We sell radio-controlled toys to families and want a dancing toy robot for the next range. It ships in one box with the remote and charging lead we already buy.

1. Volume: 100,000 a year.
2. Look: a humanoid with one gripping hand and one dummy launcher, which fires nothing.
3. Travel: at least 120 mm/s in both directions on hard indoor floors, and turning on the spot.
4. Dance: the legs stride in turn, each foot moving at least 20 mm fore and aft. The arms swing with them. It plays tunes and lights its eyes.
5. Sensing: it notices a hand or obstacle in front, and tells left from right.
6. Posing by hand: head at least 25 degrees each way, forearms at least 80 degrees each way, arms raised at least 40 degrees forward. All stay where they are put. Forcing an arm must not break the mechanism.
7. The gripping hand opens, and holds a 10 g accessory.
8. Size, standing with arms down: at most 250 mm wide, 110 mm deep and 310 mm high. Mass: at most 550 g.
9. Supply: 3.7 V, rechargeable. One hour of play on a charge, moving about half of the time.
10. Interfaces: our 5 V USB charging lead, with a 2.5 x 0.7 mm round plug, and our 2.4 GHz remote.
11. Strength: 25 N on a foot from any side, or on the fingertips against their stops, without damage. It should also pass a 69 N pull and an 850 mm drop.
12. Safety and service: the battery can be reached only with a tool, and can be replaced.

## Design

**One hour from a small cell**

The hour on a charge decides how many motors the robot can have. A 130-size motor draws about 0.4 A running. Two of them, running half of the time, average 0.4 A; electronics, sound and lamps add about 0.15 A. That is 0.55 A, so a 600 mAh cell lasts 1.1 hours. Two more motors to swing the limbs would raise the mean to 0.95 A and call for a cell of about 950 mAh.

A true walking gait loses for the same reason. It must carry the weight over one foot at each step, which takes further drives. So each boot gets one motor and glides on wheels, and everything else in the dance is taken from the boots' motion.

**Legs that the boots swing**

When one boot runs ahead of the other, the legs stride. On a single hinge the boot would pitch with the leg: at 15 degrees, wheels 43 mm apart would differ in height by 11 mm. A rear link, pivoted 13.5 mm behind hip and knee, makes a parallelogram that keeps the boot level. The knee lies 46 mm below the hip, so a swing of 15 degrees each way moves each foot 2 x 46 x sin 15° = 24 mm.

With free hips, both legs could swing the same way and the trunk would sink forward or back. A nylon rocker between the hip cranks makes one leg advance as the other retreats. It stops at 8.9 degrees, and two springs push it toward the middle. Once the legs reach that stop, a remaining speed difference turns the robot.

**Gearing and grip in the boot**

Three stages, 36/10, 36/10 and 38/10, give 49:1. At 5,300 rpm under load the 26 mm tyres run at 5,300 / 49.2 x 81.7 / 60 = 147 mm/s. At that motor speed, one 36/10 stage fewer would give over 500 mm/s. The last gear also sets the tyre's size: its housing has a radius of 11.4 mm, which leaves 1.6 mm above the floor.

The motor stands upright. Its 15 mm flats fit a gearbox 17.4 mm wide, which goes between wheels 22 mm apart. The price is a crown gear. Acetal and nylon alternate at each mesh.

At full stride the centring springs ask about 0.36 N of each boot, and starts ramped at 0.6 m/s² add 0.14 N. That is 0.5 N x 13 mm = 6.5 mN m at the axle, where the motor gives 29 mN m. The weight above the hips, about 2.3 N, leans on the slanting legs and pushes each boot outward with 2.3 / 2 x tan 15° = 0.3 N. This eases the stride but nearly cancels the springs, so the boots must drive the legs back to the middle. Grip is the tighter limit. The tyres carry an estimated 49% of the weight with the arms down, or 1.1 N a boot, which holds about 0.8 N at a friction of 0.7. With both arms raised this falls to 34% and about 0.54 N. The front wheels idle without tyres, so that they can slide sideways in a turn.

**A foot pulled sideways**

A 25 N side load at the floor, 141 mm below the hip, makes 3.5 N m. Moulded pivots alone would have to take this in a short bearing. One 4 mm axle of spring wire therefore runs through both cranks. If it took the whole moment it would see 3,525 / 6.28 = 560 MPa, which spring wire bears and soft steel doesn't. At 3 mm it would see 1,330 MPa.

Each crank's 8 mm square passes through the inner thigh half and into the outer one, so the leg can't slip on it.

**Arms that follow, and give way**

An acetal push rod runs from each hip crank to a shoulder crank. Arms of 13 and 10 mm swing the arm 1.3 times as far as the leg, and against the leg of that side.

A child will force the arms, so a sprung toothed clutch sits between crank and shoulder shaft. It should slip at 100 to 160 mN m, an estimate to be tested. At 160 mN m the rod carries up to 20 N, at the end of the swing where its lever is shortest (160 / 7.9); it would buckle at about 21 N (π² x 2,600 x 5.2 / 79²), so there is little to spare. A raised arm with its 10 g load needs about 30 mN m. The clutch clicks at 44 and 22 degrees forward, at rest, and 22 degrees back. At each of these the driven swing stays clear of the shoulder cap.

**Head, elbows and claw**

Neck and elbows are 14.4 mm pegs trapped between shell halves, braked by a rubber ring. The head turns 30 degrees each way and the forearms 90. The claw opens 30 degrees on a moulded pin, with a small ring for friction. Ten grams at the fingertips, 33 mm out, need 3.2 mN m of an estimated 10 to 20.

**Shells for 100,000 a year**

Shells, wheels and fittings are injection-moulded ABS, with walls of 1.2 to 1.4 mm on the shells and 2 degrees of draft on their skins. Chest, shoulder caps, waist and pelvis form one front and one back shell, whose ribs carry the shoulder shafts and hip blocks. Separate caps would put a joint between the two bearings of each shoulder shaft. Boots and thighs part sideways, along their pivots.

The visor is smoked polycarbonate, so the eye lamps show only when lit. Cranks, rods and links are acetal, which runs dry. The 400,000 axles a year are cold-headed, with a collar that stops the gear. A handle is screwed to the back from inside.

**Bought parts and leads**

Motors, cell, speaker, switch, charging jack, connectors, gear pins, hip axle, rubber rings and 52 screws of four kinds are bought. The main board carries the radio, charger and motor bridges. A chest board has two infrared emitters and a receiver, each in a black bezel.

Two leads from each motor climb the shin and pass close to the knee and hip axes, with slack. Four leads go through the hollow neck, where a rubber plug grips them. The arms have none. Only the cell's and charging leads join the two trunk shells, with loops that let the back stand 50 mm off.

**Assembly and service**

Each gearbox is closed over its motor and axles, takes its wheels and sole, and then goes into its boot as one unit. The legs join the hip linkage, which is laid into the front shell with the arms' shafts. The head is closed over the neck, the plugs are fitted, and the back goes on with seven screws. Forearms and hand come last. To replace the cell, undo those seven and the strap's two.

**Check against the brief**

- Volume: moulding and cold heading suit 100,000 a year; cavities per mould and assembly time are still to be worked out.
- Look: met, with a claw on the right arm and a dummy launcher on the left.
- Speed: 147 mm/s calculated; to be tested. Turning on the spot: to be tested, with little to spare when both arms are raised; the front wheels' sideways drag has yet to be set against the tyres' grip.
- Stride: 24 mm by geometry; to be tested with both arms raised, when a boot's tyres hold about 0.54 N against up to 0.5 N needed. If they slip, starts must be ramped more gently. Arm swing, tunes and eyes: provided.
- Sensing: provided; its range is to be tested.
- Poses: angles met, at 30, 90 and 44 degrees against 25, 80 and 40. Staying put: missed for arms set between their clicks, which lie 22 degrees apart, or pushed past the last one, where only friction holds them. Question for the buyer: will these clicks do? Friction faces would need a stronger spring, as the present one gives them only 17 N x 0.2 x 5.3 mm = 18 mN m of the 30 that a raised arm needs. They would then hold an arm anywhere, even where its driven swing strikes the shoulder cap and could stop the stride. Holding friction and clutch slip: to be tested. Forcing an arm: not shown, with up to 20 N on a rod that buckles at 21 N; it must grow from 2.5 to 3 mm thick, which would bear 37 N.
- Claw: 10 g by calculation; to be tested.
- Size: met, about 220 x 99 x 280 mm against 250 x 110 x 310 mm.
- Mass: planned at 400 g; the pieces add up to about 460 g. Within the limit of 550 g, to be weighed.
- One hour: 1.1 hours calculated at half duty; to be tested. Constant driving gives well under an hour.
- Charging plug: met, by a 2.5 x 0.7 mm jack for a barrel 10 mm long. Remote: to be tested for range.
- 25 N: estimated limits are 30 N at a foot and 35 N at the fingertips; to be tested. The rocker, its stop and its post are then near their limits.
- 69 N pull and 850 mm drop: neither is shown. The pull exceeds both limits above, so it will break a leg or the claw; in either test, the leg linkage is the likeliest to fail. A toy may break in these tests if that bares no sharp edge, point or cell: both must be run before release, and whatever breaks dangerously must be strengthened. The buyer has still to say whether harmless breakage counts as a pass; if not, the leg linkage and the claw must be made to bear both the 69 N and the drop.
- Battery access: met, behind seven screws.

Other trade-offs: moves are timed without encoders, so the robot drifts. The resettable fuse guards against shorts, not against a stalled motor. A jammed wheel could overheat its motor and burn a child, so the controller must read each motor's current from the 1 ohm ballast in its bridge, and rest both motors for 10 s when one draws more than 0.5 A for half a second. Neither this current sensing nor the cut-off is in the model yet; both must be added. The 0.5 A limit lies above the 0.4 A of running, but below what a warm motor draws when stalled on a nearly empty cell: at 100 °C its winding has about 3.7 ohms, the ballast, bridge and leads add 1.3, and 3.0 V / 5.0 ohms = 0.6 A, less than the usual 0.9 A. The delay, and how hot a jammed motor gets, are to be tested before release. Forearms and fingers are cemented, so they can't be opened for repair.

design.py (build123d, millimetres) builds the pieces and their assembly, and ends with product, the parts list, where each made piece names the folder of its shop programs. Its other words: bodies: what moves as one, the first standing still; joins: how the copies of a body hold; joints: a tree, each at 0 in the pose drawn; stops: copies that meet at the end of a range; loops: pins that close a linkage; couples: gears, screws, belts and cables; followers: pushed along until they touch; rolls: how it runs on the floor; springs: their two ends; cables: drawn only; order: each copy with the way it comes from, and how far; show: about six seconds of the product at work; along: threaded on before the wire is fixed; yearly: how many are made in a year; spec: the ratings, loads, sizes and flows of such a product; drives: what moves each axis; tools: tool points with their payload. Part 1 of 4:

FILE: design.py
"""Radio-controlled dancing toy robot: two driven boots, linked legs and arms, lit eyes."""

import math
from bisect import bisect
from collections import namedtuple
from functools import cache
from itertools import accumulate

from build123d import *

# The robot faces -y; its left side is +x. Limbs are drawn for the left side and mirrored.
# Painted trim and lettering are left off; the relief that carries the paint is modelled.
# The remote control and the USB charging lead come beside the robot in its box, and are left out

X, Y, Z = (1, 0, 0), (0, 1, 0), (0, 0, 1)
FRONT, BACK = -1, 1  # halves that part across y
INNER, OUTER = -1, 1  # halves that part across x
LEFT, RIGHT = 1, -1
SIDES = (LEFT, RIGHT)

# Mouldings
WALL = 1.5
TRUNK_WALL, HEAD_WALL, ARM_WALL, FOREARM_WALL, LEG_WALL = 1.3, 1.3, 1.3, 1.2, 1.2
RIB = 1.3
DRAFT = 1.0
SKIN_DRAFT = 2.0
CORE_DRAFT = 0.6  # bosses, ribs and bores
SHUT_DRAFT = 3.0  # edges along which the halves of a mould shut on each other
RELIEF = 0.7
SUNK = 0.4
PLAY, CLOSE_PLAY = 0.3, 0.2  # on the diameter of a running fit, and of the legs' pivots
PIN_PLAY = 0.15  # on the diameter of a steel pin in a moulded bore
LEAD_IN = 0.3
GRIP, PINION_GRIP = 0.03, 0.06  # on the diameter of a press fit, under the knurl: of an axle, and of a motor's shaft
CEMENT = 0.1  # play on the diameter of a peg that is solvent-bonded
PINCH = 0.04  # on the diameter of a stud that two shells squeeze

# Tapping screws and their bosses
Screw = namedtuple("Screw", "d head head_height pilot pilot_depth clear boss well tube")
LARGE = Screw(2.6, 4.9, 2.16, 2.1, 20, 2.8, 5.2, 5.3, 7.6)
SMALL = Screw(2.3, 4.4, 1.91, 1.85, 17, 2.5, 4.6, 4.8, 7)
SPIGOT = 1  # a boss enters the other half's tube so far, which locates the halves
SCREW_SEAT = 3  # from the joint to the screw's head
WASHER_D, WASHER_T = 8, 0.7

# Neck and elbows turn on pegs of one size, braked by an O-ring
PEG_D, PEG_BORE = 14.4, 11
O_RING_BORE, O_RING_CORD, O_RING_GROOVE = 13, 1, 1.4

# Axes
HIP_Z, HIP_SIDE = 141, 29
LEG_X = 39  # the seam of thigh and knee
KNEE_Y, KNEE_Z = 6, 95
LINK_SPAN = 13.5  # from the thigh's pivots to the rear link's
HIP_SWING = 15
SHOULDER_X, SHOULDER_Z = 68, 216.5
ARM_HANG = 4  # the arms hang this far forward
ARM_POSE = (-100, 59)  # until the arm meets the cap
ARM_CLICK, ARM_CLICKS = 22, (-2, 1)  # the clutch holds the arm at -44, -22, 0 and 22, from where its driven swing stays inside the cap
ELBOW_X, ELBOW_Y, ELBOW_Z = 14.5, 9, -23.5  # from the middle of the shoulder ball
ELBOW_TURN = 90
HEAD_Z = 256
HEAD_TURN, HEAD_POSE = 30, -3
CLAW_OPEN = 30

# Trunk skins. Rows: z, half width, depth, fullness (2 is an ellipse)
TRUNK = {
    FRONT: ((150, 21, 16.3, 2.5), (153, 22.3, 17.2, 2.5), (156, 23.7, 18.3, 2.5), (161, 23.7, 18.3, 2.5), (167, 28.7, 21.5, 2.3), (176, 36, 26.2, 2.1), (184, 38.2, 28.7, 2.1), (197, 39.3, 29.5, 2.1)),
    BACK: ((150, 21, 17.3, 3), (153, 22.3, 18.3, 3), (156, 23.7, 19.3, 3.1), (161, 23.7, 19.3, 3.1), (167, 28.7, 21, 2.9), (176, 36, 22.8, 2.6), (184, 38.2, 23.3, 2.5), (197, 39.3, 23.3, 2.5)),
}
CHEST = {
    FRONT: ((160, 26.5, 20, 2.5), (167, 31.3, 23.5, 2.3), (176, 38, 28, 2.15), (184, 39.8, 30.3, 2.2), (190, 41, 31.5, 2.3), (199, 46.5, 32.7, 2.4), (208, 47.5, 32.7, 2.8), (216, 47, 31.3, 3.1),
            (224, 45.5, 27.5, 3.3), (231, 43.5, 20.5, 3.4), (235.5, 42, 12, 3.4), (237, 40.5, 4, 3.4)),
    BACK: ((160, 26.5, 23, 3.1), (167, 31.3, 25, 3), (176, 38, 27, 3), (184, 39.8, 28.7, 3.2), (190, 41, 29.5, 3.4), (199, 46.5, 29.7, 3.4), (208, 47.5, 29, 3.7), (216, 47, 27.7, 3.9),
           (224, 45.5, 24.8, 3.9), (231, 43.5, 18.5, 3.7), (235.5, 42, 11, 3.5), (237, 40.5, 4, 3.4)),
}
BELT = {FRONT: ((154.7, 25.2, 19.9, 2.7), (159.2, 25.2, 19.9, 2.7)), BACK: ((154.7, 25.2, 21.2, 3.4), (159.2, 25.2, 21.2, 3.4))}

# Pelvis. Facets: bearing from the front, lean upward, and a point on them
FACET_ROUND, PELVIS_TOP, PELVIS_FLOOR = 2, 156.5, 120
GROIN = (10, -13, 0, -20.8, 142)
HIPS = {
    FRONT: (GROIN, (8, 9, 0, -20.8, 145.5), (20, 0, 29, -13, 140), (42, 35, 22, -15, 148), (88, 38, 29, 0, 147.5), (90, 0, HIP_SIDE, 0, 140), (22, -62, 10.5, -15, 125), (72, -78, 29, 0, 127.5)),
    BACK: ((180, -3, 0, 21.5, 148), (180, 22, 0, 21.5, 150.5), (160, -3, 19.7, 19, 141), (135, 33, 23, 17, 149), (92, 38, 29, 0, 147.5), (90, 0, HIP_SIDE, 0, 140), (155, -58, 11, 20, 126), (108, -78, 29, 0, 127.5)),
}
CROTCH = {  # in front it hangs below the hips; behind, it rises as the apron
    FRONT: (GROIN, (0, -55, 0, -16.2, 121.8), (0, -88, 0, 0, PELVIS_FLOOR), (84, -54, 4, 0, PELVIS_FLOOR), (90, 0, 13, 0, 130), (0, 90, 0, 0, 131)),
    BACK: ((180, -6, 0, 25, 148), (180, 32, 0, 25, 148.3), (135, -17, 12, 25, 148), (140, 35, 12, 25, 148.3), (180, -58, 0, 22.5, 124.5), (180, -88, 0, 0, PELVIS_FLOOR), (96, -54, 4, 0, PELVIS_FLOOR), (90, -12, 18, 0, 148)),
}

# Shoulder cap, along the axis of its mouth. Rows: from the ball's middle, lower edge, upper edge, depth, fullness below and above, deepest line
CAP_TILT = 32
CAP = ((-39.3, 0, 10, 5, 2.2, 2.2, 5), (-35, -7, 19.3, 16, 2.2, 2.3, 5.5), (-27, -15, 26.6, 22.5, 2.3, 2.3, 4.5), (-17, -23, 30.3, 25, 2.3, 2.2, 3), (-11, -25.3, 30.9, 25.2, 2.2, 2.1, 2),
       (-5, -24, 30.5, 24.6, 2.2, 2.1, 1), (0.5, -21, 28.6, 23.2, 2.1, 2.1, 0.5), (5, -18.3, 26.8, 21.4, 2.1, 2.1, 0.5), (9.5, -15, 24.3, 19, 2.1, 2.1, 0.5))
CAP_DEPTH = {FRONT: 1, BACK: 0.96}
CAP_CREST = ((41, 242), (77, 242), (83, 250), (83, 260), (35, 260), (35, 250))
CAP_CREST_WIDTH, CAP_CREST_HEIGHT = 19, 1.1
# Its lip is an arch, bevelled back from the ball. Rows: angle round the mouth from the top, and the place along the axis at each of two radii
CAP_LIP_RADII = (17.5, 25)
CAP_LIP = ((-30, 2.8, 3.4), (0, 3.9, 6.2), (30, 1.7, 1.4), (60, -0.2, -2.4), (90, -0.6, -3.2), (120, 0.9, -2), (150, 2.8, -0.6), (180, 3.7, 0.3), (210, 3.9, 0.6))
CAP_GAP = 0.4  # round the ball
CAP_BAND = (106, 195.5, 50.6, 0.7)  # the raised band behind the lip ends on an arc: centre x, z, radius; its height

# Trunk relief: right halves of outlines, as x, z and corner radius
BIB = {FRONT: ((0, 162.6), (12, 163.6, 14), (19.5, 170, 8), (21.5, 178.5, 4), (31, 185.5, 20), (39, 189.3, 10), (70, 192), (70, 265)),
       BACK: ((0, 167), (16, 168.5, 25), (29, 180, 25), (39, 189.3, 12), (70, 192), (70, 265))}
BIB_DRAFT = {FRONT: 1, BACK: 16}
THROAT = ((6, 213.5, 3), (17.5, 230), (23.5, 239), (23.5, 245))
THROAT_FLOOR = ((-45, 211), (-29, 211), (-23.5, 217, 10), (-17, 226, 10), (-10, 232, 8), (0, 232.6), (12, 232, 8), (45, 229), (45, 255), (-45, 255))  # y, z
NECK_CONE = ((20, 219), (17.3, 228, 6), (13.5, 235, 1.5))
STRIPE = ((27.5, 235.3), (34.2, 235.3), (36, 222), (26.4, 220), (17.2, 205.6), (7.3, 209.8), (7.6, 212.2), (13.4, 211), (22.6, 226.5))
SHIELD = ((0, 210), (9, 208.3, 30), (17.2, 204.4), (18.2, 195, 30), (15.5, 183.5, 25), (8, 174.6, 12), (0, 172))
WAIST_RIB_R, WAIST_RIB_Y = 1.6, (-25, -19, -13, -7, -1)
WAIST_RIBS = (  # x, z of each rib's middle at those stations; it sinks into the waist before the seam
    ((19.8, 183.4), (28.1, 181.8), (33, 180.8), (35.5, 180.5), (36.2, 180.4)),
    ((17.8, 180.3), (25.7, 177.1), (30.2, 175), (32.6, 174), (33.3, 173.7)),
    ((13, 174.8), (20.7, 171.6), (25.2, 169.3), (27.5, 168.2), (28.1, 167.9)),
)
WAIST_KNOB = (31.3, 173.5, 36, 4.7, 5.2)  # x, z, droop, radius, height
KNOB_RINGS = ((3.2, 0.5), (1.9, 0.9))  # radius and depth of the steps in its face
BUCKLE = ((6.2, 157.2), (13, 150.8), (5, 144.2))
BUCKLE_FOOT, BUCKLE_FACE, BUCKLE_BEVEL = -17, -22.6, 22
BUCKLE_RING = (2.9, 3.9, 0.6)  # a groove in its face: from, to inside the outline, depth
CROTCH_RIDGE = ((1.3, 122.3), (1.5, 140, 3), (11, 145), (21.5, 151.3), (23.5, 153.2), (22, 153.6), (10, 147), (0, 142.6))
BACK_PANEL = ((15, 191), (26, 199.5, 4), (26.3, 218), (20, 218), (15, 212))
HIP_LINE = ((9.7, 112), (9.7, 125), (11.6, 135, 25), (18.2, 144.8, 25), (26.4, 152.4), (44, 160), (44, 112))

# Chest fittings
SENSOR_Z, SENSOR_PITCH, BEZEL_D = 197.4, 10, 7
BEZEL_SEAT, BEZEL_FACE = -29.3, -33.7
CHEST_KEY = ((4.2, 203.3, 0.6), (5, 210.8, 0.6))
CHEST_GEM_Z, CHEST_GEM_R = 178.8, 5.4
FITTING_HEIGHT, FITTING_FLANGE = 1.7, 0.9

# Handle
HANDLE_PLAN = ((0, 40), (21, 40, 3), (24, 26, 20), (24, 17), (16.4, 17), (16.4, 32.5, 3.5), (0, 32.5))
HANDLE_BOTTOM, HANDLE_RISE, HANDLE_HEIGHT = 216.8, 17, 7.3  # its underside at y = 0, the angle at which it rises
HANDLE_SCREW = (20.2, 227.4, 17.2)  # x, z, y of the head

# Trunk screws and inside
ARMPIT_SCREW = (52.3, 204.4)  # a web ties its boss to the cap's wall
BODY_SCREWS = (*((s * x, z) for x, z in ((73, 241), ARMPIT_SCREW, (29.5, 230)) for s in SIDES), (0, 151.7))
SHOULDER_RIBS = ((27, 208.5, 228), (55.4, 208.7, 227))  # x, from z, to z
BEARING_RIB = 1.6
PELVIS_RIB_X = 6.7
HIP_POST_Z, HIP_TONGUE = 131, (147.7, 149.5, 3)  # tongue: from z, to z, half width
JACK_X, JACK_Z, JACK_SEAT, JACK_D, JACK_LENGTH, JACK_NOSE = 34.5, 218.8, 21.8, 6, 9, (4.5, 1.5)
JACK_SCREW = (JACK_X, JACK_SEAT - JACK_LENGTH, JACK_Z - 5.6)  # its washer lies behind the jack
SWITCH_Z, SWITCH_BODY, SWITCH_THROW = 121.6, (8.6, 4.7, 4.4), 2  # SK-12D07, under the pelvis, with its pins pointing back
SWITCH_KNOB, SWITCH_PITCH, SWITCH_PIN, SWITCH_PIN_Z = 1.6, 2, 3.5, 2.8
JACK_TAGS, SPEAKER_PADS = 1.8, (3, -9.5)
CELL, CELL_AT, CELL_PLAY = (25.5, 7.2, 43), (0, 19, 199.5), 0.5  # a 702540 pack with its protection board, at its largest
FOAM, FOAM_CORNER, FOAM_FITTED = (22, 10, 3), 2, 2  # the pad is drawn free; the strap squeezes it to its fitted thickness
STRAP_X, STRAP_WIDTH, STRAP_T = 18.5, 10, 1.3
STRAP_Y = CELL_AT[1] - CELL[1] / 2 - FOAM_FITTED

# Boards: outlines and holes lie in the board's own plane. The main board faces back, so that it is plugged up while the trunk lies open; the others face forward
BOARD_T = 1.2
BOARD_HOLE = 2.6
MAIN_BOARD_AT, MAIN_BOARD, MAIN_BOARD_HOLES = (0, -15, 189.5), ((22, -17.5), (27.5, -11), (27.5, 17.5)), ((-21.5, 1.5), (21.5, 1.5))
MAIN_BOARD_RESTS = ((-17, -14), (17, -14))
CHEST_BOARD_AT, CHEST_BOARD, CHEST_BOARD_HOLES = (0, -20.2, SENSOR_Z), ((7, -25), (17.5, -15), (17.5, 7), (8, 17.5)), ((-12.5, -12), (12.5, -12))
EYE_BOARD_AT, EYE_BOARD, EYE_BOARD_HOLES = (0, -8, 0), ((13.5, -8), (13.5, 10), (9.5, 16)), ((-6.5, 12.7), (6.5, 12.7))
EYE_X, EYE_Z = 9, -2.5
Series = namedtuple("Series", "pitch socket_ends socket_depth socket_height plug_ends plug_depth plug_top")  # ends: what the housing is longer than its row of poles
PH, ZH, GH = Series(2, 6, 5, 6.6, 3.8, 4.2, 8.5), Series(1.5, 4.5, 3.7, 4.7, 3, 3.4, 6.2), Series(1.25, 4.5, 4.25, 4.2, 2.5, 4.1, 7.3)  # JST
SOCKETS = {  # series, place on the main board, and the nets from pole 1 on; no plug fits a socket of another duty
    "cell": (PH, -22, 12.5, ("GND", "CELL")),
    "charge": (GH, -22.5, -7, ("VUSB", "GND")),
    "switch": (ZH, 0, -14, ("BAT", "ON", "GND")),
    "left motor": (ZH, -9.6, -14, ("ML2", "ML1")),
    "right motor": (ZH, 9.6, -14, ("MR1", "MR2")),
    "head": (ZH, -6.2, 14, ("VBAT", "SPEAKER", "VBAT", "EYES")),
    "chest": (ZH, 6.6, 14, ("GND", "IR_LEFT", "IR_IN", "IR_RIGHT", "+3V3")),
}
CHEST_PADS = {net: (2.2 * (2 - k), 15.7) for k, net in enumerate(SOCKETS["chest"][3])}
EYE_PADS = {"VBAT": (1.5, -5.5), "EYES": (-1.5, -5.5)}  # the lamps' anodes, through their resistors, and their cathodes
LEAD_D = 0.9  # 28 AWG

# Leg and arm linkage
HIP_CRANK_X, HIP_CRANK_T, HIP_CRANK_ARM = 18.2, 3, 13
HIP_JOURNAL, HIP_SQUARE, HIP_SQUARE_CORNER = 10, 8, 2
HIP_AXLE_D, HIP_AXLE_LENGTH = 4, 80  # one axle of spring wire runs through both cranks, and takes the legs' sideways loads
HIP_AXLE_PLAY = 0.08  # between two narrow lands, above and below, which leave the crank's bore its draft
HIP_END, HIP_WEB = 7.5, 1.5  # the crank's end, from the thigh's seam, and the thigh's web between it and the pad
ROCKER_ARM, ROCKER_BALL, ROCKER_T, ROCKER_HALF, ROCKER_JAW, ROCKER_PIN = 11, 5.5, 4, 3.5, 3.9, 7
ROCKER_FORK = (ROCKER_BALL + CLOSE_PLAY) / 2 + ROCKER_JAW  # half the height of its ends, on which the springs stand
ROCKER_SWING = math.degrees(math.atan(ROCKER_ARM * math.sin(math.radians(HIP_SWING)) / HIP_CRANK_X))
PIVOT_WEB, PIVOT_WEB_RISE = 0.9, 5.6  # the slanting webs of the rocker's pivot, and how far above and below it they meet the pelvis ribs
CENTRING_X, CENTRING_PEG = 12, 7
Spring = namedtuple("Spring", "wire outer coils free fitted")
CENTRING_SPRING = Spring(0.5, 4.5, 8, 13.5, 11)
CLUTCH_SPRING = Spring(0.8, 7.8, 3.5, 14, 9)
ROD_X, ROD_T, ROD_PIN = 14, 2.5, 4.6
PIN_END = ROD_X - 0.2
SHOULDER_CRANK_ARM, SHOULDER_CRANK_X = 10, (21.6, 26.6)
SHAFT_D, SHAFT_SEAT, SHAFT_KEY, SHAFT_HEAD, SHAFT_CORNER = 11, 7, (5.9, 4), 11, 1.5  # key: its diameter, and across its flats
SHAFT_TIP, SHAFT_FRAME = SHOULDER_X + 10, (9.6, 1.8)  # the frame goes round the ball's screw boss: half height, half thickness
CLUTCH_R, CLUTCH_T, CLUTCH_RIDGES, CLUTCH_TOOTH, CLUTCH_RECESS = 6.2, 4, 4, (1.8, 0.4), 8.8  # tooth: width, height; its shallow flanks lift the disc along the shaft's flats, dry
CLUTCH_GROOVES = CLUTCH_RIDGES + ARM_CLICKS[1] - ARM_CLICKS[0]  # ridges and grooves on each half of the face; past the last click a ridge rides on the land
SHAFT_CLOCK = -ARM_CLICK * sum(ARM_CLICKS) / 2  # the shaft stands so in the arm, which lets one clutch serve both sides
SHAFT_END = SHOULDER_CRANK_X[0] - CLUTCH_T - CLUTCH_SPRING.fitted

# Head, from the ears' level. Rows as for the trunk
HEAD = {
    FRONT: ((-28, 9, 19.5, 2.2), (-24, 13, 22, 2.2), (-19.5, 17, 24, 2.2), (-15, 19.5, 25.2, 2.3), (-9, 21.6, 26.1, 2.4), (0, 22.4, 26.6, 2.4), (5, 22, 26.2, 2.4), (11, 20.2, 24.6, 2.3),
            (17.5, 15.9, 20.5, 2.2), (22, 9.8, 13.5, 2.1), (23.7, 2.5, 3.5, 2)),
    BACK: ((-28, 9, 7, 2.2), (-24, 13, 10.5, 2.2), (-19.5, 17, 14.3, 2.2), (-15, 19.5, 17, 2.2), (-9, 21.6, 19.5, 2.2), (0, 22.4, 21, 2.2), (5, 22, 20.6, 2.2), (11, 20.2, 18.6, 2.2),
           (17.5, 15.9, 14.2, 2.2), (22, 9.8, 8.2, 2.1), (23.7, 2.5, 2.2, 2)),
}
JAW_LINE = ((-32, -25.3), (-3, -20), (0, -19.8), (25, -21.1), (25, -35), (-32, -35))  # y, z
VISOR = ((0, -13.7), (9, -13.1, 40), (16, -10.7, 1), (17.6, 1.4, 1), (14.6, 7.8, 1), (7, 9, 40), (0, 9.1))
VISOR_FLANGE, VISOR_BACK, VISOR_END = 1, HEAD_WALL + 1.4, -12
HEAD_CREST = ((1.7, 16), (3.6, 20), (6.3, 19.3), (10.6, 23.5), (7, 26), (3.6, 22.4))
CHIN = ((4.9, -26), (3.2, -15.3))
VENTS = ((0, 10.5, 10), (0, 5, 7.5), *((s * x, z, w) for x, z, w in ((9.5, 7.7, 5), (9.8, 2.5, 7), (8.8, -3, 9)) for s in SIDES))  # x, z, length
VENT_WIDTH, VENT_HOLE = 1.8, (-0.7, 3.4)
EAR_SEAT, EAR_NECK = 22.6, 6.3
HEAD_SCREWS = ((0, 19.4, 0), (0, -16.5, 8))  # x, z, y of the joint
NECK_TOP, NECK_BEARING, NECK_LUG, NECK_HOOK = 235, 3, (12.5, 3), (10.5, 3)  # lug and hooks: reach, half width
CLAMP_D, CLAMP_T, CLAMP_Z, NECK_LEAD_X = 11.3, 3, -23.5, 4  # a rubber plug in the neck grips the head's leads
SPEAKER_D, SPEAKER_T, SPEAKER_AT = 27, 4, (0, 12.3, 2)
MASK_DEPTH = 2.6

# Upper arm: it leaves the ball on a slant, and bends to enter the forearm upright. Rows: place along the slant from the ball's middle, inner edge, outer edge, front, back, fullest line across and in depth
BALL_R, BALL_FLAT, ARM_SLANT = 17, -10.7, 32
UPPER_ARM = ((2, -8, 10, -8, 12.8, 5, 0), (8, -9.2, 10.6, -7.3, 15.4, 4.6, 0), (14, -8.2, 9.8, -4.4, 16.7, 3, 0.6), (19, -6.3, 9, -1.4, 17.4, 2, 4.5), (24, -7.5, 8.7, 0.5, 17.6, 0.9, 8.5),
             (29, -10.8, 8.2, 0.6, 17.4, -1.1, ELBOW_Y), (34, -13.9, 5.9, 0.6, 17.4, -4, ELBOW_Y))
UPPER_ARM_SEAM = ((15, 0), (23, ELBOW_Y))  # place along the slant, y
BALL_SCREW, BALL_JOINT = (1.5, -1.5), 6
ELBOW_FLANGE, ELBOW_LUG, ELBOW_RING = (9, -6.1, -8), (11.5, 4), -3

# Forearms. Rows, from the elbow: z, half width, depth, fullness
FOREARM = {
    LEFT: ((-65.5, 18.5, 18.5, 2.1), (-63, 20.5, 20.5, 2.1), (-57, 21.3, 21.4, 2.2), (-41, 22.7, 22.8, 2.2), (-25, 22.2, 22.3, 2.2), (-13, 18.8, 19, 2.2), (-7, 14.8, 15, 2.1), (-4.5, 12, 12, 2)),
    RIGHT: ((-57, 21.5, 21.5, 2), (-50, 22.2, 22.2, 2), (-39, 22.8, 22.8, 2.1), (-25, 22.2, 22.2, 2.1), (-13, 19, 19, 2.1), (-7, 14.8, 15, 2.1), (-4.5, 12, 12, 2)),
}
FOREARM_SCREWS = {LEFT: ((-14, -52), (14, -52)), RIGHT: ((-14.5, -49.5), (14.5, -49.5))}
FOREARM_DOWELS, DOWEL_D, DOWEL_LENGTH = ((-10.5, -13), (10.5, -13)), 4.2, 5  # cemented, they hold the elbow's bearing shut
FOREARM_BOSS_Z, FOREARM_BOSS_R, FOREARM_BOSS_X = -31, 6.6, 27.3
BUTTON_SEAT, BUTTON_NECK = 22.9, 4.6
EMBLEM = ((0, -62), (8.5, -54, 25), (13.5, -40.3), (7.6, -37.3), (7.4, -28), (8.9, -27.7), (8.2, -22, 10), (7, -19.3), (4.3, -26, 20), (3, -44, 30), (1.6, -51.5, 2), (0, -53))
FOREARM_LINES = {
    (LEFT, FRONT): [tuple((s * x, z) for x, z in line) for s in SIDES for line in (((13.5, -10.5), (11.3, -13), (11.3, -20), (11.3, -27)), ((10.8, -52.5), (12.8, -56), (17, -56.5), (24, -56.5)))],
    (LEFT, BACK): [tuple((s * x, z) for x, z in ((8.5, -12), (8.5, -22), (8.5, -33), (4.5, -38), (4.5, -45), (8.5, -56), (12, -58), (24, -58))) for s in SIDES],
    (RIGHT, FRONT): [((10, -7.5), (6, -9.5), (5.3, -16), (4, -21.5), (-2, -25), (-9, -28), (-11.3, -33), (-11.3, -45), (-11.3, -58))],
    (RIGHT, BACK): [((10, -7.5), (6, -9.5), (5.3, -16), (4, -21.5), (-1, -25), (-6, -28), (-8, -33), (-8, -45), (-8, -58))],
}
LINE_WIDTH, LINE_DEPTH = 0.9, 0.3
BARREL_RING, BARREL_DRUM, BARREL_D, BARREL_CIRCLE, BARRELS, FLUTES = 32.4, 28, 5.6, 8.6, 5, 10
BARREL_STEPS = (-10, -18.5, -25.5)  # below the forearm
BARREL_FLANGE = (FOREARM_WALL + 0.5, FOREARM_WALL + 1.9)
RING_R, RING_HEIGHT, RING_BORE = 24.3, 10.4, 20.9

# Claw, from the elbow: outward, z, corner radius
WRIST_HALF, WRIST_GROOVE, WRIST_DEPTH, PALM_DEPTH, PALM_WALL, CLAW_BEVEL = 9.5, 7, 11, 13.5, 1.4, 0.5
PALM_TOP = FOREARM[RIGHT][0][0] - RING_HEIGHT - 0.2
PALM = (  # outline and half depth of the back of the hand, its ridge, the ball of the hand, the thumb's root and the thumb
    (((15.3, PALM_TOP), (18, -72.5, 8), (19, -79.4, 8), (17.8, -83.6), (15, -85.4), (8.2, -85.4), (7.4, -82.5), (8.4, -76), (5.6, PALM_TOP)), PALM_DEPTH),
    (((13, PALM_TOP), (13, -85), (6.4, -85), (5.5, -82.5), (6.4, -76), (3.5, PALM_TOP)), 12.3),
    (((12, PALM_TOP), (12, -84.6), (4.8, -84.6), (1, -77.5), (-4.4, -75.2), (-6.8, PALM_TOP)), WRIST_DEPTH),
    (((0, PALM_TOP), (0, -73), (-7, -72.6), (-11, -75, 3), (-15.6, -72.5, 2), (-15.6, PALM_TOP)), 7.8),
    (((-6, -68.6), (-6.6, -74.5), (-11.6, -81), (-7.2, -88.2), (-9.2, -91.6), (-13.8, -92.4), (-21, -82.8), (-19.6, -80), (-16.2, -68.6)), 5.6),
)
THUMB_PLATES = ((((-8.2, -72), (-7.6, -75), (-12.2, -80.3), (-19, -79.7), (-16.4, -71)), 6.6), (((-12, -81.4), (-7.8, -88.2), (-9.5, -91.1), (-13.6, -91.8), (-20.4, -82.8), (-19.5, -80.8)), 7))
KNUCKLE, KNUCKLE_BOSS, THUMB_PIVOT, THUMB_BOSS = (13.3, -79.4), 9.6, (-11.4, -70.8), 4.6
KNUCKLE_PIN, KNUCKLE_HUB, CLAW_RING_BORE = 5, 7.6, 5
FINGERS = (  # outline and half depth of the middle finger, the pads, the outer fingers' three segments, and the root
    (((15.6, -85.9), (15.3, -90.6), (13.6, -94.4), (11.8, -94.4), (10.8, -96.4), (1.2, -102), (-0.2, -101.4), (-2.8, -102.9), (-10.8, -102.4), (-13.8, -98), (-12.2, -95.8), (-9.4, -96.4), (-5.6, -95.8), (1, -91.2), (4.1, -85.9)), 4),
    (((14.9, -86.3), (14.6, -90.4), (12.8, -93.8), (11.2, -93.8), (10, -95.7), (1.2, -101), (-4.6, -99.6), (-4.8, -96.2), (1.6, -91.6), (4.9, -86.3)), 8),
    (((14.2, -85.9), (13.9, -90.2), (12.2, -93.2), (9, -94), (5.8, -90.2), (6.5, -85.9)), 11.8),
    (((11, -91), (8.8, -95.5), (-0.2, -100.5), (-1.2, -97.4), (7.2, -89.4)), 10.6),
    (((2, -97), (0.6, -99.6), (-3, -101.9), (-9.2, -101.5), (-10.8, -98.8), (-8.8, -97)), 9.4),
    (((15.6, -82), (13.4, -87), (10, -87), (10.4, -82)), 10.4),
)
FINGER_JOINT, FINGER_BOSS = (10.4, -90.4), 5.2
FINGER_ROOM, FINGER_ROOM_DEPTH, FINGER_DOWEL = ((6.8, -87.6), (6.8, -95.2), (-3, -100.3), (-8.4, -100.1), (-8.4, -98.4), (-3.8, -98.2), (2.8, -92.6), (5.7, -87.6)), 6.6, (4, 3)  # dowel: diameter, length
CLAW_LUG, CLAW_STOP = (25, 7.3, 1.3), (6, 1.3)  # lean, length, half width; the stop pins' distance and radius

# Thighs, from the seam. Rows: z, half depth, height of the half, fullness
THIGH = {
    OUTER: ((95, 15, 15.2, 2.9), (99.3, 16.3, 16, 2.9), (104.5, 17.5, 16.8, 2.9), (110, 18.2, 17.4, 2.8), (118, 18.3, 17.8, 2.7), (129, 17, 16.6, 2.6), (139, 14.5, 14, 2.5), (146, 10.5, 10.3, 2.4), (150, 5.6, 5.6, 2.3),
            (151.2, 2, 2, 2.2)),
    INNER: ((95, 15, 15.2, 2.9), (99.3, 16.3, 16.2, 2.9), (104.5, 17.5, 17.3, 2.9), (110, 18.2, 18.3, 2.8), (117, 18.3, 19, 2.8), (119.8, 18.2, 18.2, 2.8), (121.8, 18.1, 15.2, 2.9), (123.6, 17.9, 11.6, 3.1),
            (126, 17.6, 9.8, 3.3), (129, 17, 9.5, 3.4), (139, 14.5, 9.5, 3.4), (146, 10.5, 9.2, 3.2), (150, 5.6, 6.6, 2.8), (151.2, 2, 3.2, 2.5)),
}
THIGH_FLAT = HIP_SIDE + 0.3 - LEG_X
THIGH_SCOOP = (123, 17, 5)  # the ledge under the pelvis curves up to front and back: its level, how far up and down that reaches, and the rise at the ends
THIGH_HEM = ((-4.2, 99.1), (1.5, 103.8, 3), (11, 103.8, 6), (26, 100))  # level in front, where the boot's collar swings up inside it, and arched over the knee discs
TONGUE_R, TONGUE_HALF = 7.5, 12.3
THIGH_SCREW = (-4, 119)  # under the pad
LINK_WINDOWS = (((7.8, 131.5), (25, 131.5), (25, 155), (7.8, 155)), ((10.5, 91.5), (25, 91.5), (25, 113), (10.5, 113)))
WIRE_PORT, WIRE_PORT_D = (8.5, 132.8), 6.2  # a motor's plug goes through it
PAD = ((5, 106, 2), (11.5, 108.5, 1.5), (11.5, 120, 40), (13, 138.5, 1.5), (6, 146.3, 3))
PAD_PANEL = ((4, 109.5, 1.5), (7, 111.5, 1.5), (7.5, 133, 8), (4.5, 137.3, 2))
PAD_HEIGHT, PAD_PEGS, PAD_PEG = 1.2, ((0, 130), (0, 110.5)), 3
PAD_CUP, PAD_SEAT, PAD_FLOOR = 7.4, HIP_END + HIP_WEB, 1.2  # the hip screw holds the pad by the floor of this cup
LINK_T, LINK_BAR, LINK_BOW = 5, (6.6, 4), ((11.2, 132), (12.2, 112.3))
LINK_PEG, LINK_PIN, LINK_RIM = 6.4, 4.8, 1.5  # the hip block's peg, the boot's pin, and the wall of the eyes

# Boots. Rows: z, toe, heel, inner side, outer side, fullness in front and behind, widest line
BOOT = (
    (2.8, -39, 46.5, -23, 35, 2.9, 3.1, 8), (6, -43, 50, -25.5, 37.5, 2.9, 3.1, 8), (13, -46, 52.3, -27.3, 39, 2.8, 3, 9), (21, -46, 52.5, -27, 39, 2.7, 2.9, 10),
    (28, -44.5, 50.5, -26, 38, 2.6, 2.7, 11), (34, -41, 47.5, -24.6, 37, 2.4, 2.5, 13), (40, -34.5, 44.7, -23.3, 36, 2.1, 2.4, 15), (48, -23, 44.7, -22, 34.5, 1.9, 2.3, 17),
    (54, -11.5, 44, -21.2, 32.7, 2.2, 2.3, 17), (62, -6.7, 42, -20, 29.2, 2.6, 2.3, 16), (75, -7, 35, -17.7, 22.2, 2.8, 2.4, 12), (86, -9.8, 27, -16, 17, 3, 2.6, 8),
    (91, -11.2, 25.7, -15.5, 15.8, 3.1, 2.9, 7), (103, -12.5, 25.7, -15.3, 15.3, 3.1, 2.9, 6.5),
)
FOOT_X = 5  # the seam of the foot lies so far outside the knee's
BOOT_SEAM = ((60, FOOT_X), (82, 0))  # z, x
COLLAR_TOP = ((-20, 96.6), (16.4, 96.6), (19.9, 100.2), (32, 100.2), (32, 112), (-20, 112))  # a straight cut that leaves the thigh room to swing
BOOT_BAND = ((-39, 44.3), (-34.6, 39.9), (-24, 40.5), (-17, 30.6), (-12, 31.4, 6), (-4, 26.5, 10), (0.5, 21.8), (7, 22), (8, 32), (27, 32), (28.5, 23.2), (38, 24.3, 20), (57, 30),
             (59, 22.4), (49.5, 21.2), (46, 16.3, 5), (39, 15), (36, 12.4), (-5.5, 12.8), (-10.5, 21, 6), (-18.7, 21.6), (-23.5, 32, 12), (-32, 36.2, 10), (-39.2, 35.4), (-43.5, 39.5))
BAND_WALL = 1.4  # behind the sunk band, where the boots knock against things
TOE_LINE = ((-50, 19.5), (-41, 20.6), (-31, 22.3), (-21, 24))
TOE_FACET, TOE_FACET_X = ((-50, 19.5), (-50, 16.8), (-39, 16.8), (-36.5, 21.4)), 9  # it starts so far from the seam
HEEL_CUFF = ((27.6, 33), (38, 38.5, 15), (44, 40.6), (60, 41), (60, 29.8), (38, 23.5), (28.2, 22.5))
INSTEP_RIDGE, INSTEP_RIDGE_WIDTH = ((-33, 49.5), (-27.6, 42.6), (-6, 42.6), (-6, 49), (-13.5, 55.6), (-30, 55.6)), 13
INSTEP = ((-35, 47), (-30, 41.4), (-23.2, 40.9), (-16.3, 32.3), (-11.5, 33), (-3, 27.8), (0.5, 24.5), (-0.5, 38, 30), (-6, 50, 10), (-13, 56), (-30, 56))
SKIDS, SKID_WIDTH, SKID_Z = (-37, 44.3), 9, 1
KNEE_DISC_R, KNEE_DISC_FACE, KNEE_NOTCHES = 8.9, {OUTER: 21.7, INNER: 23}, 12
ANKLE_Y, ANKLE_Z, ANKLE_SEAT = 16, 41, {OUTER: 34, INNER: 22}
ANKLE_R, ANKLE_HEIGHT, ANKLE_NOTCHES, ANKLE_PEG = 12.3, 7, 12, (6, 4.5)
BOOT_SCREWS = ((-32.5, 15, 11), (36, 33, 10), (27, 67.5, 5))  # y, z, x of the joint
KNEE_SCREW = (KNEE_Y, KNEE_Z, 0)
SOLE = (-30, 40.5, 20)  # from y, to y, half width
SOLE_FLOOR, SOLE_LIP, SOLE_RIBS = (3.1, 4.3), (4.8, 6), (-23, 5, 22)  # the ribs hold the sole down
SOLE_HOOK = (-5, 8, 1.2, 0.9)  # two hooks snap over the gearbox's ledges: y, width, thickness, barb

# Boot drives
MODULE, SHIFT, BACKLASH = 0.5, 0.3, 0.05
PINION_TEETH, CROWN_TEETH, MIDDLE_TEETH, AXLE_TEETH = 10, 36, 36, 38
GEAR_RATIO = CROWN_TEETH * MIDDLE_TEETH * AXLE_TEETH / PINION_TEETH**3
MIDDLE_WAY, CROWN_WAY = 130, 135  # from the axle to the middle gear, and on to the crown gear; 0 is backward, 90 up
PIN_D, PIN_LENGTH = 2, 16
WHEEL_D, TYRE_D, WHEEL_WIDTH, WHEEL_X = 22, 26, 6, 14
WHEEL_HUB, WHEEL_FLOOR = 7, 1.2  # the axle's end stops on the floor of the hub
AXLE_LENGTH, AXLE_SEAT, AXLE_COLLAR = 2 * (WHEEL_X - WHEEL_FLOOR) + WHEEL_HUB, 2.5, 3.4  # the gear passes over the wheel's knurl to its seat, and stops on the collar
WHEEL_CROWN, TYRE_STRETCH = (1, 0.4), 0.025  # half the width of the rim's land, and its fall to the edges
DRIVE_Y, IDLE_Y = 26, -17
GEARBOX_ROOM, GEARBOX_WALL = 7.6, 1.1
GEARBOX_LEDGE = (1.5, 5)  # along the arm that carries the idle axle: its top, and its half width at the hooks
GEARBOX_SCREWS = ((-19.8, 3.1), (0, 20.6), (-1.8, 43))
GEARBOX_PEG, GEARBOX_LUG, GEARBOX_BOSS = 3, 2.5, 8
MOTOR_D, MOTOR_FLATS, MOTOR_LENGTH, MOTOR_SHAFT = 20, 15, 25, 9.5
MOTOR_REACH = 16.5  # from the crown gear's axis to the motor's face
MOTOR_VENT = (6.5, 15, 22.5)  # a window in each cheek lets the motor's heat out: half width, and from, to above the motor's face
MOTOR_TABS, TAB_LENGTH = 7, 4  # from the axis
PINION_LENGTH = 4.5


# Shapes that the pieces are built from


def steady(rows, count=160):
    """Closely spaced rows on curves that pass through the given ones and never overshoot them."""
    steps = [math.hypot(b[0] - a[0], max(abs(v - u) for u, v in zip(a[1:4], b[1:4]))) for a, b in zip(rows, rows[1:])]
    rates = [[(v - u) / h for u, v in zip(a, b)] for a, b, h in zip(rows, rows[1:], steps)]
    slopes = [rates[0], *([2 * p * q / (p + q) if p * q > 0 else 0 for p, q in zip(a, b)] for a, b in zip(rates, rates[1:])), rates[-1]]
    run, out = [0, *accumulate(steps)], []
    for i in range(count + 1):
        k = min(bisect(run, s := run[-1] * i / count), len(steps)) - 1
        t, h = (s - run[k]) / steps[k], steps[k]
        out.append([(1 + 2 * t) * (1 - t) ** 2 * a + t * (1 - t) ** 2 * h * p + t * t * (3 - 2 * t) * b + t * t * (t - 1) * h * q for a, b, p, q in zip(rows[k], rows[k + 1], slopes[k], slopes[k + 1])])
    return out


def between(table, at):
    """The row of a table at a value of its first column; the end rows hold beyond its ends."""
    k = min(max(bisect(table, at, key=lambda row: row[0]), 1), len(table) - 1)
    a, b = table[k - 1], table[k]
    t = min(max((at - a[0]) / (b[0] - a[0]), 0), 1)
    return [u + t * (v - u) for u, v in zip(a, b)]


def inset_rows(rows, inset):
    """The rows of the surface that lies inset below the given one (above it, if negative)."""
    fine, out = steady(rows), []
    first, last = fine[0][0], fine[-1][0]
    pick = min if inset > 0 else max
    for row in fine:
        at = first + inset + (row[0] - first) * (1 - 2 * inset / (last - first))
        ball = [(between(fine, at + inset * math.sin(k * math.pi / 20)), inset * math.cos(k * math.pi / 20)) for k in range(-9, 10)]
        low, high, top = (way * pick(way * r[i] - off for r, off in ball) for i, way in ((1, -1), (2, 1), (3, 1)))
        rest = between(fine, at)[4:]
        if min(rest[2] - low, high - rest[2], top - rest[3]) > 1:
            out.append([at, low, high, top, *rest])
    return out


def arch(row, slope, skirt, count=16):
    """Points across one row, from one side of the seam over the top to the other, and a skirt beyond the seam."""
    _, low, high, top, n_low, n_high, apex, seam = row
    sides = []
    for edge, n in ((low, n_low), (high, n_high)):
        reach, rise = edge - apex, top - seam
        lean = math.copysign(min(slope * rise, 0.5 * abs(reach)), reach)
        quarter = [(abs(math.cos(k * math.pi / 120)) ** (2 / n), math.sin(k * math.pi / 120) ** (2 / n)) for k in range(61)]
        sides.append([(edge + lean * skirt / rise, seam - skirt), *((apex + (reach - lean * r) * c, seam + rise * r) for c, r in quarter)])
    line = sides[0] + sides[1][-2::-1]
    table = [(s, *p) for s, p in zip([0, *accumulate(map(math.dist, line, line[1:]))], line)]
    ways = [[(q - p) / skirt * table[-1][0] / count for p, q in zip(a, b)] for a, b in (line[:2], line[-2:])]
    return [between(table, table[-1][0] * k / count)[1:] for k in range(count + 1)], ways


@cache
def skin(rows, along, across, pull, inset=0.0, step=3.2, bend=None):
    """Half a sculpted body, lofted through rows (place along, low edge, high edge, top, fullness low and high, apex, seam).
    It has draft for the pull, and runs on past its seam, where the piece is trimmed. bend(place, across, height) shifts the rows' points along it."""
    along, across, pull = map(Vector, (along, across, pull))
    fine = inset_rows(rows, inset) if inset else steady(rows)
    run = [0, *accumulate(math.hypot(b[0] - a[0], max(abs(v - u) for u, v in zip(a[1:4], b[1:4]))) for a, b in zip(fine, fine[1:]))]
    table, count = [(s, *row) for s, row in zip(run, fine)], max(round(run[-1] / step), 12)
    even = [between(table, run[-1] * k / count)[1:] for k in range(count + 1)]
    draft, wires = math.tan(math.radians(SKIN_DRAFT)), []
    for k, row in enumerate(even):
        a, b = even[max(k - 1, 0)], even[min(k + 1, count)]
        steep = min(math.hypot(1, max(abs(b[1] - a[1]), abs(b[2] - a[2])) / (b[0] - a[0])), 2.5)
        points, ways = arch(row, draft * steep, 1.5 + 0.3 * inset)
        up = pull + along * (draft / 2 * (1 - 2 * k / count))
        points = [along * (row[0] + (bend(row[0], u, h) if bend else 0)) + across * u + up * h for u, h in points]
        curve = Edge.make_spline(points, [across * u + up * h for u, h in ways], parameters=list(range(len(points))), scale=False)
        wires.append(Wire([curve, Edge.make_line(points[-1], points[0])]))
    return Solid.make_loft(wires)


def centred(rows):
    """Full rows from those of a symmetric body (place, half width, top, fullness)."""
    return tuple((at, -half, half, top, n, n, 0, 0) for at, half, top, n in rows)


def spot(axis, u, v, h):
    """A point at h along an axis; u and v are the other two coordinates, in the order x, y, z."""
    return Vector(*{X: (h, u, v), Y: (u, h, v), Z: (u, v, h)}[axis])


def contour(points, axis, h, grow=0.0):
    """The edges of a closed outline through corners (u, v) or (u, v, radius), grown outward all round."""
    corners, edges = [Vector(p[0], p[1]) for p in points], []
    hand = math.copysign(1, sum(a.cross(b).Z for a, b in zip(corners, corners[1:] + corners[:1])))
    stations = []
    for k, (here, point) in enumerate(zip(corners, points)):
        before, after = here - corners[k - 1], corners[(k + 1) % len(corners)] - here
        come, go = before.normalized(), after.normalized()
        out_in, out_go = (Vector(w.Y, -w.X) * hand for w in (come, go))
        tip = here + (out_in + out_go) * (grow / (1 + out_in.dot(out_go)))
        turn = math.atan2(come.cross(go).Z, come.dot(go))
        if len(point) < 3 or abs(turn) < 0.02:
            stations.append([tip])
            continue
        half, convex = math.tan(abs(turn) / 2), math.copysign(1, turn * hand)
        r = max(min(point[2], 0.47 * min(before.length, after.length) / half) + grow * convex, 0.1)
        stations.append([tip - come * r * half, tip + (go - come).normalized() * r * (math.hypot(1, half) - 1), tip + go * r * half])
    stations = [[spot(axis, p.X, p.Y, h) for p in station] for station in stations]
    for station, following in zip(stations, stations[1:] + stations[:1]):
        if len(station) == 3:
            edges.append(Edge.make_three_point_arc(*station))
        edges.append(Edge.make_line(station[-1], following[0]))
    return edges

def walled(rims):
    """The solid between outlines that have the same corners."""
    walls = [Face(Wire.make_polygon((a @ 0, a @ 1, b @ 1, b @ 0))) if a.geom_type == GeomType.LINE else Face.make_surface_from_curves(a, b) for foot, top in zip(rims, rims[1:]) for a, b in zip(foot, top)]
    return Solid(Shell([Face(Wire(rims[0])), *walls, Face(Wire(rims[-1]))]))


def prism(points, axis, start, end, draft=DRAFT, grow=0.0, bevel=0.0):
    """An outline drawn out along an axis; it narrows from start to end by the draft, and its end may be bevelled."""
    foot = contour(points, axis, start, grow)
    if not draft:
        return Solid.extrude(Face(Wire(foot)), Vector(axis) * (end - start))
    grow -= abs(end - start) * math.tan(math.radians(draft))
    tops = [(end - math.copysign(bevel, end - start), grow), (end, grow - bevel)] if bevel else [(end, grow)]
    return walled([foot, *(contour(points, axis, *top) for top in tops)])


@cache
def faceted(facets, inset=0.0):
    """A convex body with rounded edges, the same on both sides, inset below its facets (bearing from the front, lean upward, x, y, z)."""
    core = box(-60, 60, -60, 60, 100, PELVIS_TOP - FACET_ROUND)
    for bearing, lean, x, y, z in dict.fromkeys(facets):
        level, up = polar(1, lean)
        for s in SIDES if bearing % 180 else (LEFT,):
            normal = Vector(*polar(level, s * bearing - 90), up)
            core = core.split(Plane(Vector(s * x, y, z) - normal * FACET_ROUND, z_dir=normal), Keep.BOTTOM)
    return core.offset_3d(None, FACET_ROUND - inset)


def both(half):
    """A symmetric outline from the corners of its right half, listed from one end of the centre line to the other."""
    level = lambda p: not p[0] and any(q[0] and q[1] == p[1] for q in half)
    return [*(p for p in half if not level(p)), *((-p[0], *p[1:]) for p in reversed(half) if p[0])]


def flipped(points, side):
    return [(side * p[0], *p[1:]) for p in points]


def oblong(u0, u1, v0, v1, r=0):
    return [(u, v, r) if r else (u, v) for u, v in ((u0, v0), (u1, v0), (u1, v1), (u0, v1))]


def strip(line, width, r=30):
    """The outline of a band along a line."""
    ends = [Vector(*p) for p in line]
    ways = [(ends[min(k + 1, len(ends) - 1)] - ends[max(k - 1, 0)]).normalized() for k in range(len(ends))]
    side = lambda s: [((p := e + Vector(w.Y, -w.X) * s * width / 2).X, p.Y, *([r] if 0 < k < len(ends) - 1 else [])) for k, (e, w) in enumerate(zip(ends, ways))]
    return side(1) + side(-1)[::-1]


def box(x0, x1, y0, y1, z0, z1):
    return Solid.make_box(abs(x1 - x0), abs(y1 - y0), abs(z1 - z0), Plane((min(x0, x1), min(y0, y1), min(z0, z1))))


def post(axis, u, v, start, end, d, draft=0.0):
    """A round post or hole along an axis, d across at its start; it widens toward its end by the draft."""
    at = Plane(spot(axis, u, v, start), z_dir=Vector(axis) * (end - start))
    length = abs(end - start)
    return Solid.make_cone(d / 2, d / 2 + length * math.tan(math.radians(draft)), length, at) if draft else Solid.make_cylinder(d / 2, length, at)


def hole(axis, u, v, start, end, d):
    """A cored hole, d across at its mouth."""
    return post(axis, u, v, start, end, d, -CORE_DRAFT)


def seat_hole(axis, u, v, start, end, d, lead=LEAD_IN, draft=0.0):
    """A hole for a pin or peg, with a lead-in at its start."""
    way, narrow = math.copysign(1, end - start), abs(end - start) * math.tan(math.radians(draft))
    return turned(((d / 2 + lead, start), (d / 2, start + way * lead), (d / 2 - narrow, end)), axis, u, v)


def rib(axis, u0, u1, v0, v1, start, end):
    """A rib that has its size at its free edge, and thickens toward the wall."""
    return prism(oblong(u0, u1, v0, v1), axis, start, end, -CORE_DRAFT)


def turned(profile, axis, u=0.0, v=0.0):
    """A body of revolution from corners (radius, place along the axis) or (radius, place, edge radius), closed along the axis."""
    corners = [*profile, *((0, p[1]) for p in (profile[-1], profile[0]) if p[0])]
    spun = Solid.revolve(Face(Wire(contour(corners, Y, 0))), 360, Axis.Z)
    return spun.moved(Plane(spot(axis, u, v, 0), x_dir=spot(axis, 0.6, 0.8, 0), z_dir=axis).location)


def ball(r, at=(0, 0, 0), pole=Y):
    return Solid.make_sphere(r, Plane(at, z_dir=pole), angle1=-90, angle2=90)


def polar(r, degrees, centre=(0, 0)):
    return centre[0] + r * math.cos(math.radians(degrees)), centre[1] + r * math.sin(math.radians(degrees))


def diamond(flats, turn=0.0, r=0.6):
    """A square that stands on a corner."""
    return [(*polar(flats / math.sqrt(2), turn + 90 * k), r) for k in range(4)]


def beyond(axis, half, seam=((0, 0),)):
    """All that lies on the other side of a half's seam, which is flat or steps with z."""
    line = [(seam[0][1], -400), *((h, z) for z, h in seam if len(seam) > 1), (seam[-1][1], 400)]
    return prism([*line, (-half * 300, 400), (-half * 300, -400)], Y if axis == X else X, -300, 300, 0)


def common(a, b):
    return Compound(a.intersect(b).solids())


def screw_boss(axis, u, v, half, joint=0.0, size=LARGE, reach=45):
    """The boss that takes a screw's thread."""
    tip = joint - half * SPIGOT
    return post(axis, u, v, tip, half * reach, size.boss, CORE_DRAFT).cut(hole(axis, u, v, tip, tip + half * size.pilot_depth, size.pilot))


def screw_tube(axis, u, v, half, joint=0.0, size=LARGE, reach=45):
    """The tube round a screw's well."""
    return post(axis, u, v, joint, half * reach, size.tube, CORE_DRAFT)


def screw_well(axis, u, v, half, joint=0.0, size=LARGE, reach=45):
    """The well for a screw's head, the hole for its shank, and the socket for the other half's boss."""
    r, wide = size.boss / 2 + 0.1, size.well / 2 + reach * math.tan(math.radians(CORE_DRAFT))
    profile = ((r + 0.3, -0.1), (r, 0.3), (r, SPIGOT), (size.clear / 2, SPIGOT), (size.clear / 2, SCREW_SEAT), (size.well / 2, SCREW_SEAT), (wide, reach))
    return turned([(a, joint + half * h) for a, h in profile], axis, u, v)


def board_boss(u, v, start, end):
    return post(Y, u, v, start, end, SMALL.boss + 0.2, CORE_DRAFT).cut(hole(Y, u, v, start, end, SMALL.pilot))


def ring_groove(z):
    """The corners of an O-ring's groove in a peg, from the top down."""
    return (PEG_D / 2, z + O_RING_GROOVE / 2), (O_RING_BORE / 2, z + O_RING_GROOVE / 2 - 0.05), (O_RING_BORE / 2, z - O_RING_GROOVE / 2 + 0.05), (PEG_D / 2, z - O_RING_GROOVE / 2)


def stop_lug(reach, half_width, low, high):
    """A lug on the +x side of a peg's flange."""
    return common(box(PEG_BORE / 2 + 0.4, reach + 1, -half_width, half_width, low, high), post(Z, 0, 0, low - 1, high + 1, 2 * reach))


def stubs(bosses, past):
    """What bosses reach past the seam."""
    return [common(boss, past) for boss in bosses]


def mirrored(part):
    with BuildPart() as other:
        add(part, clean=False)
        mirror(about=Plane.YZ, mode=Mode.REPLACE)
    return other.part


# Trunk: chest, shoulder caps, waist and pelvis are one front and one back shell


def trunk_skin(half, inset=0.0):
    return skin(centred(TRUNK[half]), Z, X, (0, half, 0), inset)


def chest_skin(half, inset=0.0):
    return skin(centred(CHEST[half]), Z, X, (0, half, 0), inset)


def cap_place(side):
    """The frame of a shoulder cap: z along the axis of its mouth."""
    return Plane((side * SHOULDER_X, 0, SHOULDER_Z), x_dir=Y, z_dir=(side * math.cos(math.radians(CAP_TILT)), 0, -math.sin(math.radians(CAP_TILT)))).location


def cap_skin(half, inset=0.0):
    c, s = polar(1, CAP_TILT)
    rows = tuple((at, low, high, depth * CAP_DEPTH[half], *rest, 0) for at, low, high, depth, *rest in CAP)
    return skin(rows, (c, 0, -s), (s, 0, c), (0, half, 0), inset).moved(Pos(SHOULDER_X, 0, SHOULDER_Z))


def cap_lip(half, inset=0.0):
    """All that lies beyond the left cap's lip."""
    (near, far), wires = CAP_LIP_RADII, []
    for angle, inner, outer in CAP_LIP:
        slope = (outer - inner) / (far - near)
        bevel = [(r, inner + slope * (r - near) - inset * math.hypot(1.05, slope)) for r in (11, 36)]
        wires.append(Wire.make_polygon([(*polar(r, 90 - half * angle), at) for r, at in (*bevel, (36, 22), (11, 22))]))
    return Solid.make_loft(wires).moved(cap_place(LEFT))


def cap_body(half, inset=0.0):
    x, z, r, height = CAP_BAND
    with BuildPart() as cap:
        add(cap_skin(half, inset))
        if not inset:
            add(common(cap_skin(half, -height), post(Y, x, z, -half * 0.8, half * 28, 2 * r, -DRAFT)))
        add(cap_lip(half, inset), mode=Mode.SUBTRACT)
    return cap.part


def pair(shape):
    return [shape, shape.mirror(Plane.YZ)]


def on_waist(knob):
    x, z, droop, _, _ = WAIST_KNOB
    return pair(knob.moved(Pos(x, 0, z) * Rot(0, 90 + droop, 0)))


def waist_knobs(inset=0.0):
    *_, r, height = WAIST_KNOB
    top = height - inset - KNOB_RINGS[-1][1] * inset / TRUNK_WALL
    return on_waist(turned(((r - inset + 0.3, -2 - inset), (r - inset, top - 0.1, 1 - inset * 0.4), (1.2, top)), Z))


def knob_rings():
    (outer, step), (inner, floor), top = *KNOB_RINGS, WAIST_KNOB[-1]
    return on_waist(turned(((0.8, top - floor), (inner - 0.2, top - floor + 0.05), (inner, top - step - 0.05), (outer - 0.2, top - step), (outer + 0.3, top + 1), (0, top + 2)), Z))


def waist_ribs():
    ribs = [Solid.make_loft([Wire.make_circle(WAIST_RIB_R, Plane((x, y, z), x_dir=(-1, 0, 0), z_dir=Y)) for y, (x, z) in zip(WAIST_RIB_Y, line)]) for line in WAIST_RIBS]
    return [copy for rib_ in ribs for copy in pair(rib_)]


def pelvis(facets, half, inset=0.0):
    """One half of the hips or of the crotch; it runs on past the seam."""
    return faceted((*facets[half], (90 - 90 * half, 0, 0, -half * 5, 0)), inset)


def trunk_body(half, inset=0.0):
    """Pelvis, waist, chest, neck and caps as one solid, inset below their outside."""
    bib = prism(both(BIB[half]), Y, -half * 3, half * 36, BIB_DRAFT[half], -inset)
    throat = common(prism(both(THROAT), Y, half * 44, -half * 5, 2, inset + 1.2), prism(THROAT_FLOOR, X, -40, 40, 0, inset))
    (r0, z0), (r1, z1, round1), (r2, z2, round2) = NECK_CONE
    neck = turned(((r0 - inset, z0 - inset), (r1 - inset, z1, round1), (r2 - inset * 0.6, z2 - inset - 0.1, round2 - inset * 0.7), (PEG_D / 2 - 1, z2 - inset)), Z)
    with BuildPart() as body:
        add(common(chest_skin(half, inset), bib))
        add(throat, mode=Mode.SUBTRACT)
        add(trunk_skin(half, inset))
        add(pelvis(HIPS, half, inset))
        add([pelvis(CROTCH, half, inset), neck, *waist_knobs(inset), *pair(cap_body(half, inset))])
    return body.part


def trunk_openings(half):
    """What opens at the seam: the caps' mouths, the neck's bearing, the knobs' rings, the hip blocks' places and the switch's slot."""
    mouths = [common(ball(BALL_R + CAP_GAP, pole=Z), box(-20, 20, -20, 20, -2.4, 20)).moved(cap_place(side) * Rot(0, 0, 90 + 90 * half * side)) for side in SIDES]
    hips = [prism(flipped(HIP_LINE, side), Y, -half * 2, half * 28, SHUT_DRAFT) for side in SIDES]
    (length, width, height), slot = SWITCH_BODY, (SWITCH_KNOB + SWITCH_THROW) / 2 + 0.3
    switch = [box(-length / 2 - 0.1, length / 2 + 0.1, -width / 2 - 0.1, width / 2 + 0.1, SWITCH_Z, SWITCH_Z + height + 0.1), box(-slot, slot, -1.1, 1.1, 117, SWITCH_Z + 1)]
    return [*mouths, *hips, *switch, *knob_rings(), post(Z, 0, 0, NECK_TOP - NECK_BEARING - 1, NECK_TOP + 2, PEG_D + PLAY)]


def trunk_ribs(half):
    """Bearings for the shoulder shafts, seats for the hip blocks and the switch, and the neck's stops."""
    far, ribs = half * 40, []
    stop = HIP_Z - ROCKER_HALF / math.cos(math.radians(ROCKER_SWING)) - (PELVIS_RIB_X + RIB + 0.1) * math.tan(math.radians(ROCKER_SWING)) - 0.1
    for s in SIDES:
        for x, z0, z1 in SHOULDER_RIBS:
            ribs.append(rib(Y, s * x, s * (x + BEARING_RIB), z0, z1, 0, far).cut(post(X, 0, SHOULDER_Z, s * 20, s * 60, SHAFT_D + PLAY)))
        x, z = ARMPIT_SCREW
        ribs.append(rib(Y, s * x - 1.2, s * x + 1.2, z - 7, z - 2, 0, far))
        near, away = s * PELVIS_RIB_X, s * (PELVIS_RIB_X + RIB)
        ribs.append(rib(Y, near, away, 118, stop, 0, far).cut(post(X, 0, HIP_POST_Z, 0, s * 12, LARGE.tube + 0.3)))
        z0, z1, wide = HIP_TONGUE
        ribs.append(rib(Y, near, away, z0 - 1.5, z1 + 3.5, 0, far).cut(box(0, s * 12, -wide - 0.1, wide + 0.1, z0 - 0.1, z1 + 0.1)))
    length, _, height = SWITCH_BODY
    cradle = rib(Y, -length / 2 - 1.3, length / 2 + 1.3, 118, SWITCH_Z + height + 1, 0, half * 30)
    room = oblong(-3.4, 3.4, SWITCH_Z + 0.4, 130) if half == FRONT else oblong(-length / 2 - 0.2, length / 2 + 0.2, SWITCH_Z + 1.2, 130)  # behind, the pins go through
    ribs.append(cradle.cut(prism(room, Y, -half, half * 31, CORE_DRAFT)))
    swept = box(0, 20, -half * 20, half * NECK_LUG[1], NECK_TOP - 10, NECK_TOP + 1).rotate(Axis.Z, half * HEAD_TURN)
    ribs.append(rib(Y, 6.5, 9.5, NECK_TOP - NECK_BEARING - 2, NECK_TOP, 0, half * 18).cut(swept))
    ribs.append(rib(Y, -9.3, 9.3, NECK_TOP - NECK_BEARING, NECK_TOP, 0, half * 18))
    return ribs


def chest_fittings():
    """The outlines of the key above the sensors and of the gem below them."""
    return [both(CHEST_KEY), [(*polar(CHEST_GEM_R, 60 * k, (0, CHEST_GEM_Z)), 0.5) for k in range(6)]]


def chest_windows():
    bezels = [hole(Y, k * SENSOR_PITCH, SENSOR_Z, BEZEL_SEAT + 1, -40, BEZEL_D + 0.15) for k in (-1, 0, 1)]
    return [*bezels, *(prism(outline, Y, -23, -38, grow=0.1) for outline in chest_fittings())]


def trunk_relief(half):
    """The caps' crests and the belt."""
    crest = common(cap_skin(half, -CAP_CREST_HEIGHT), prism(CAP_CREST, Y, -half * 0.8, half * CAP_CREST_WIDTH / 2))
    return [*pair(crest), skin(centred(BELT[half]), Z, X, (0, half, 0))]
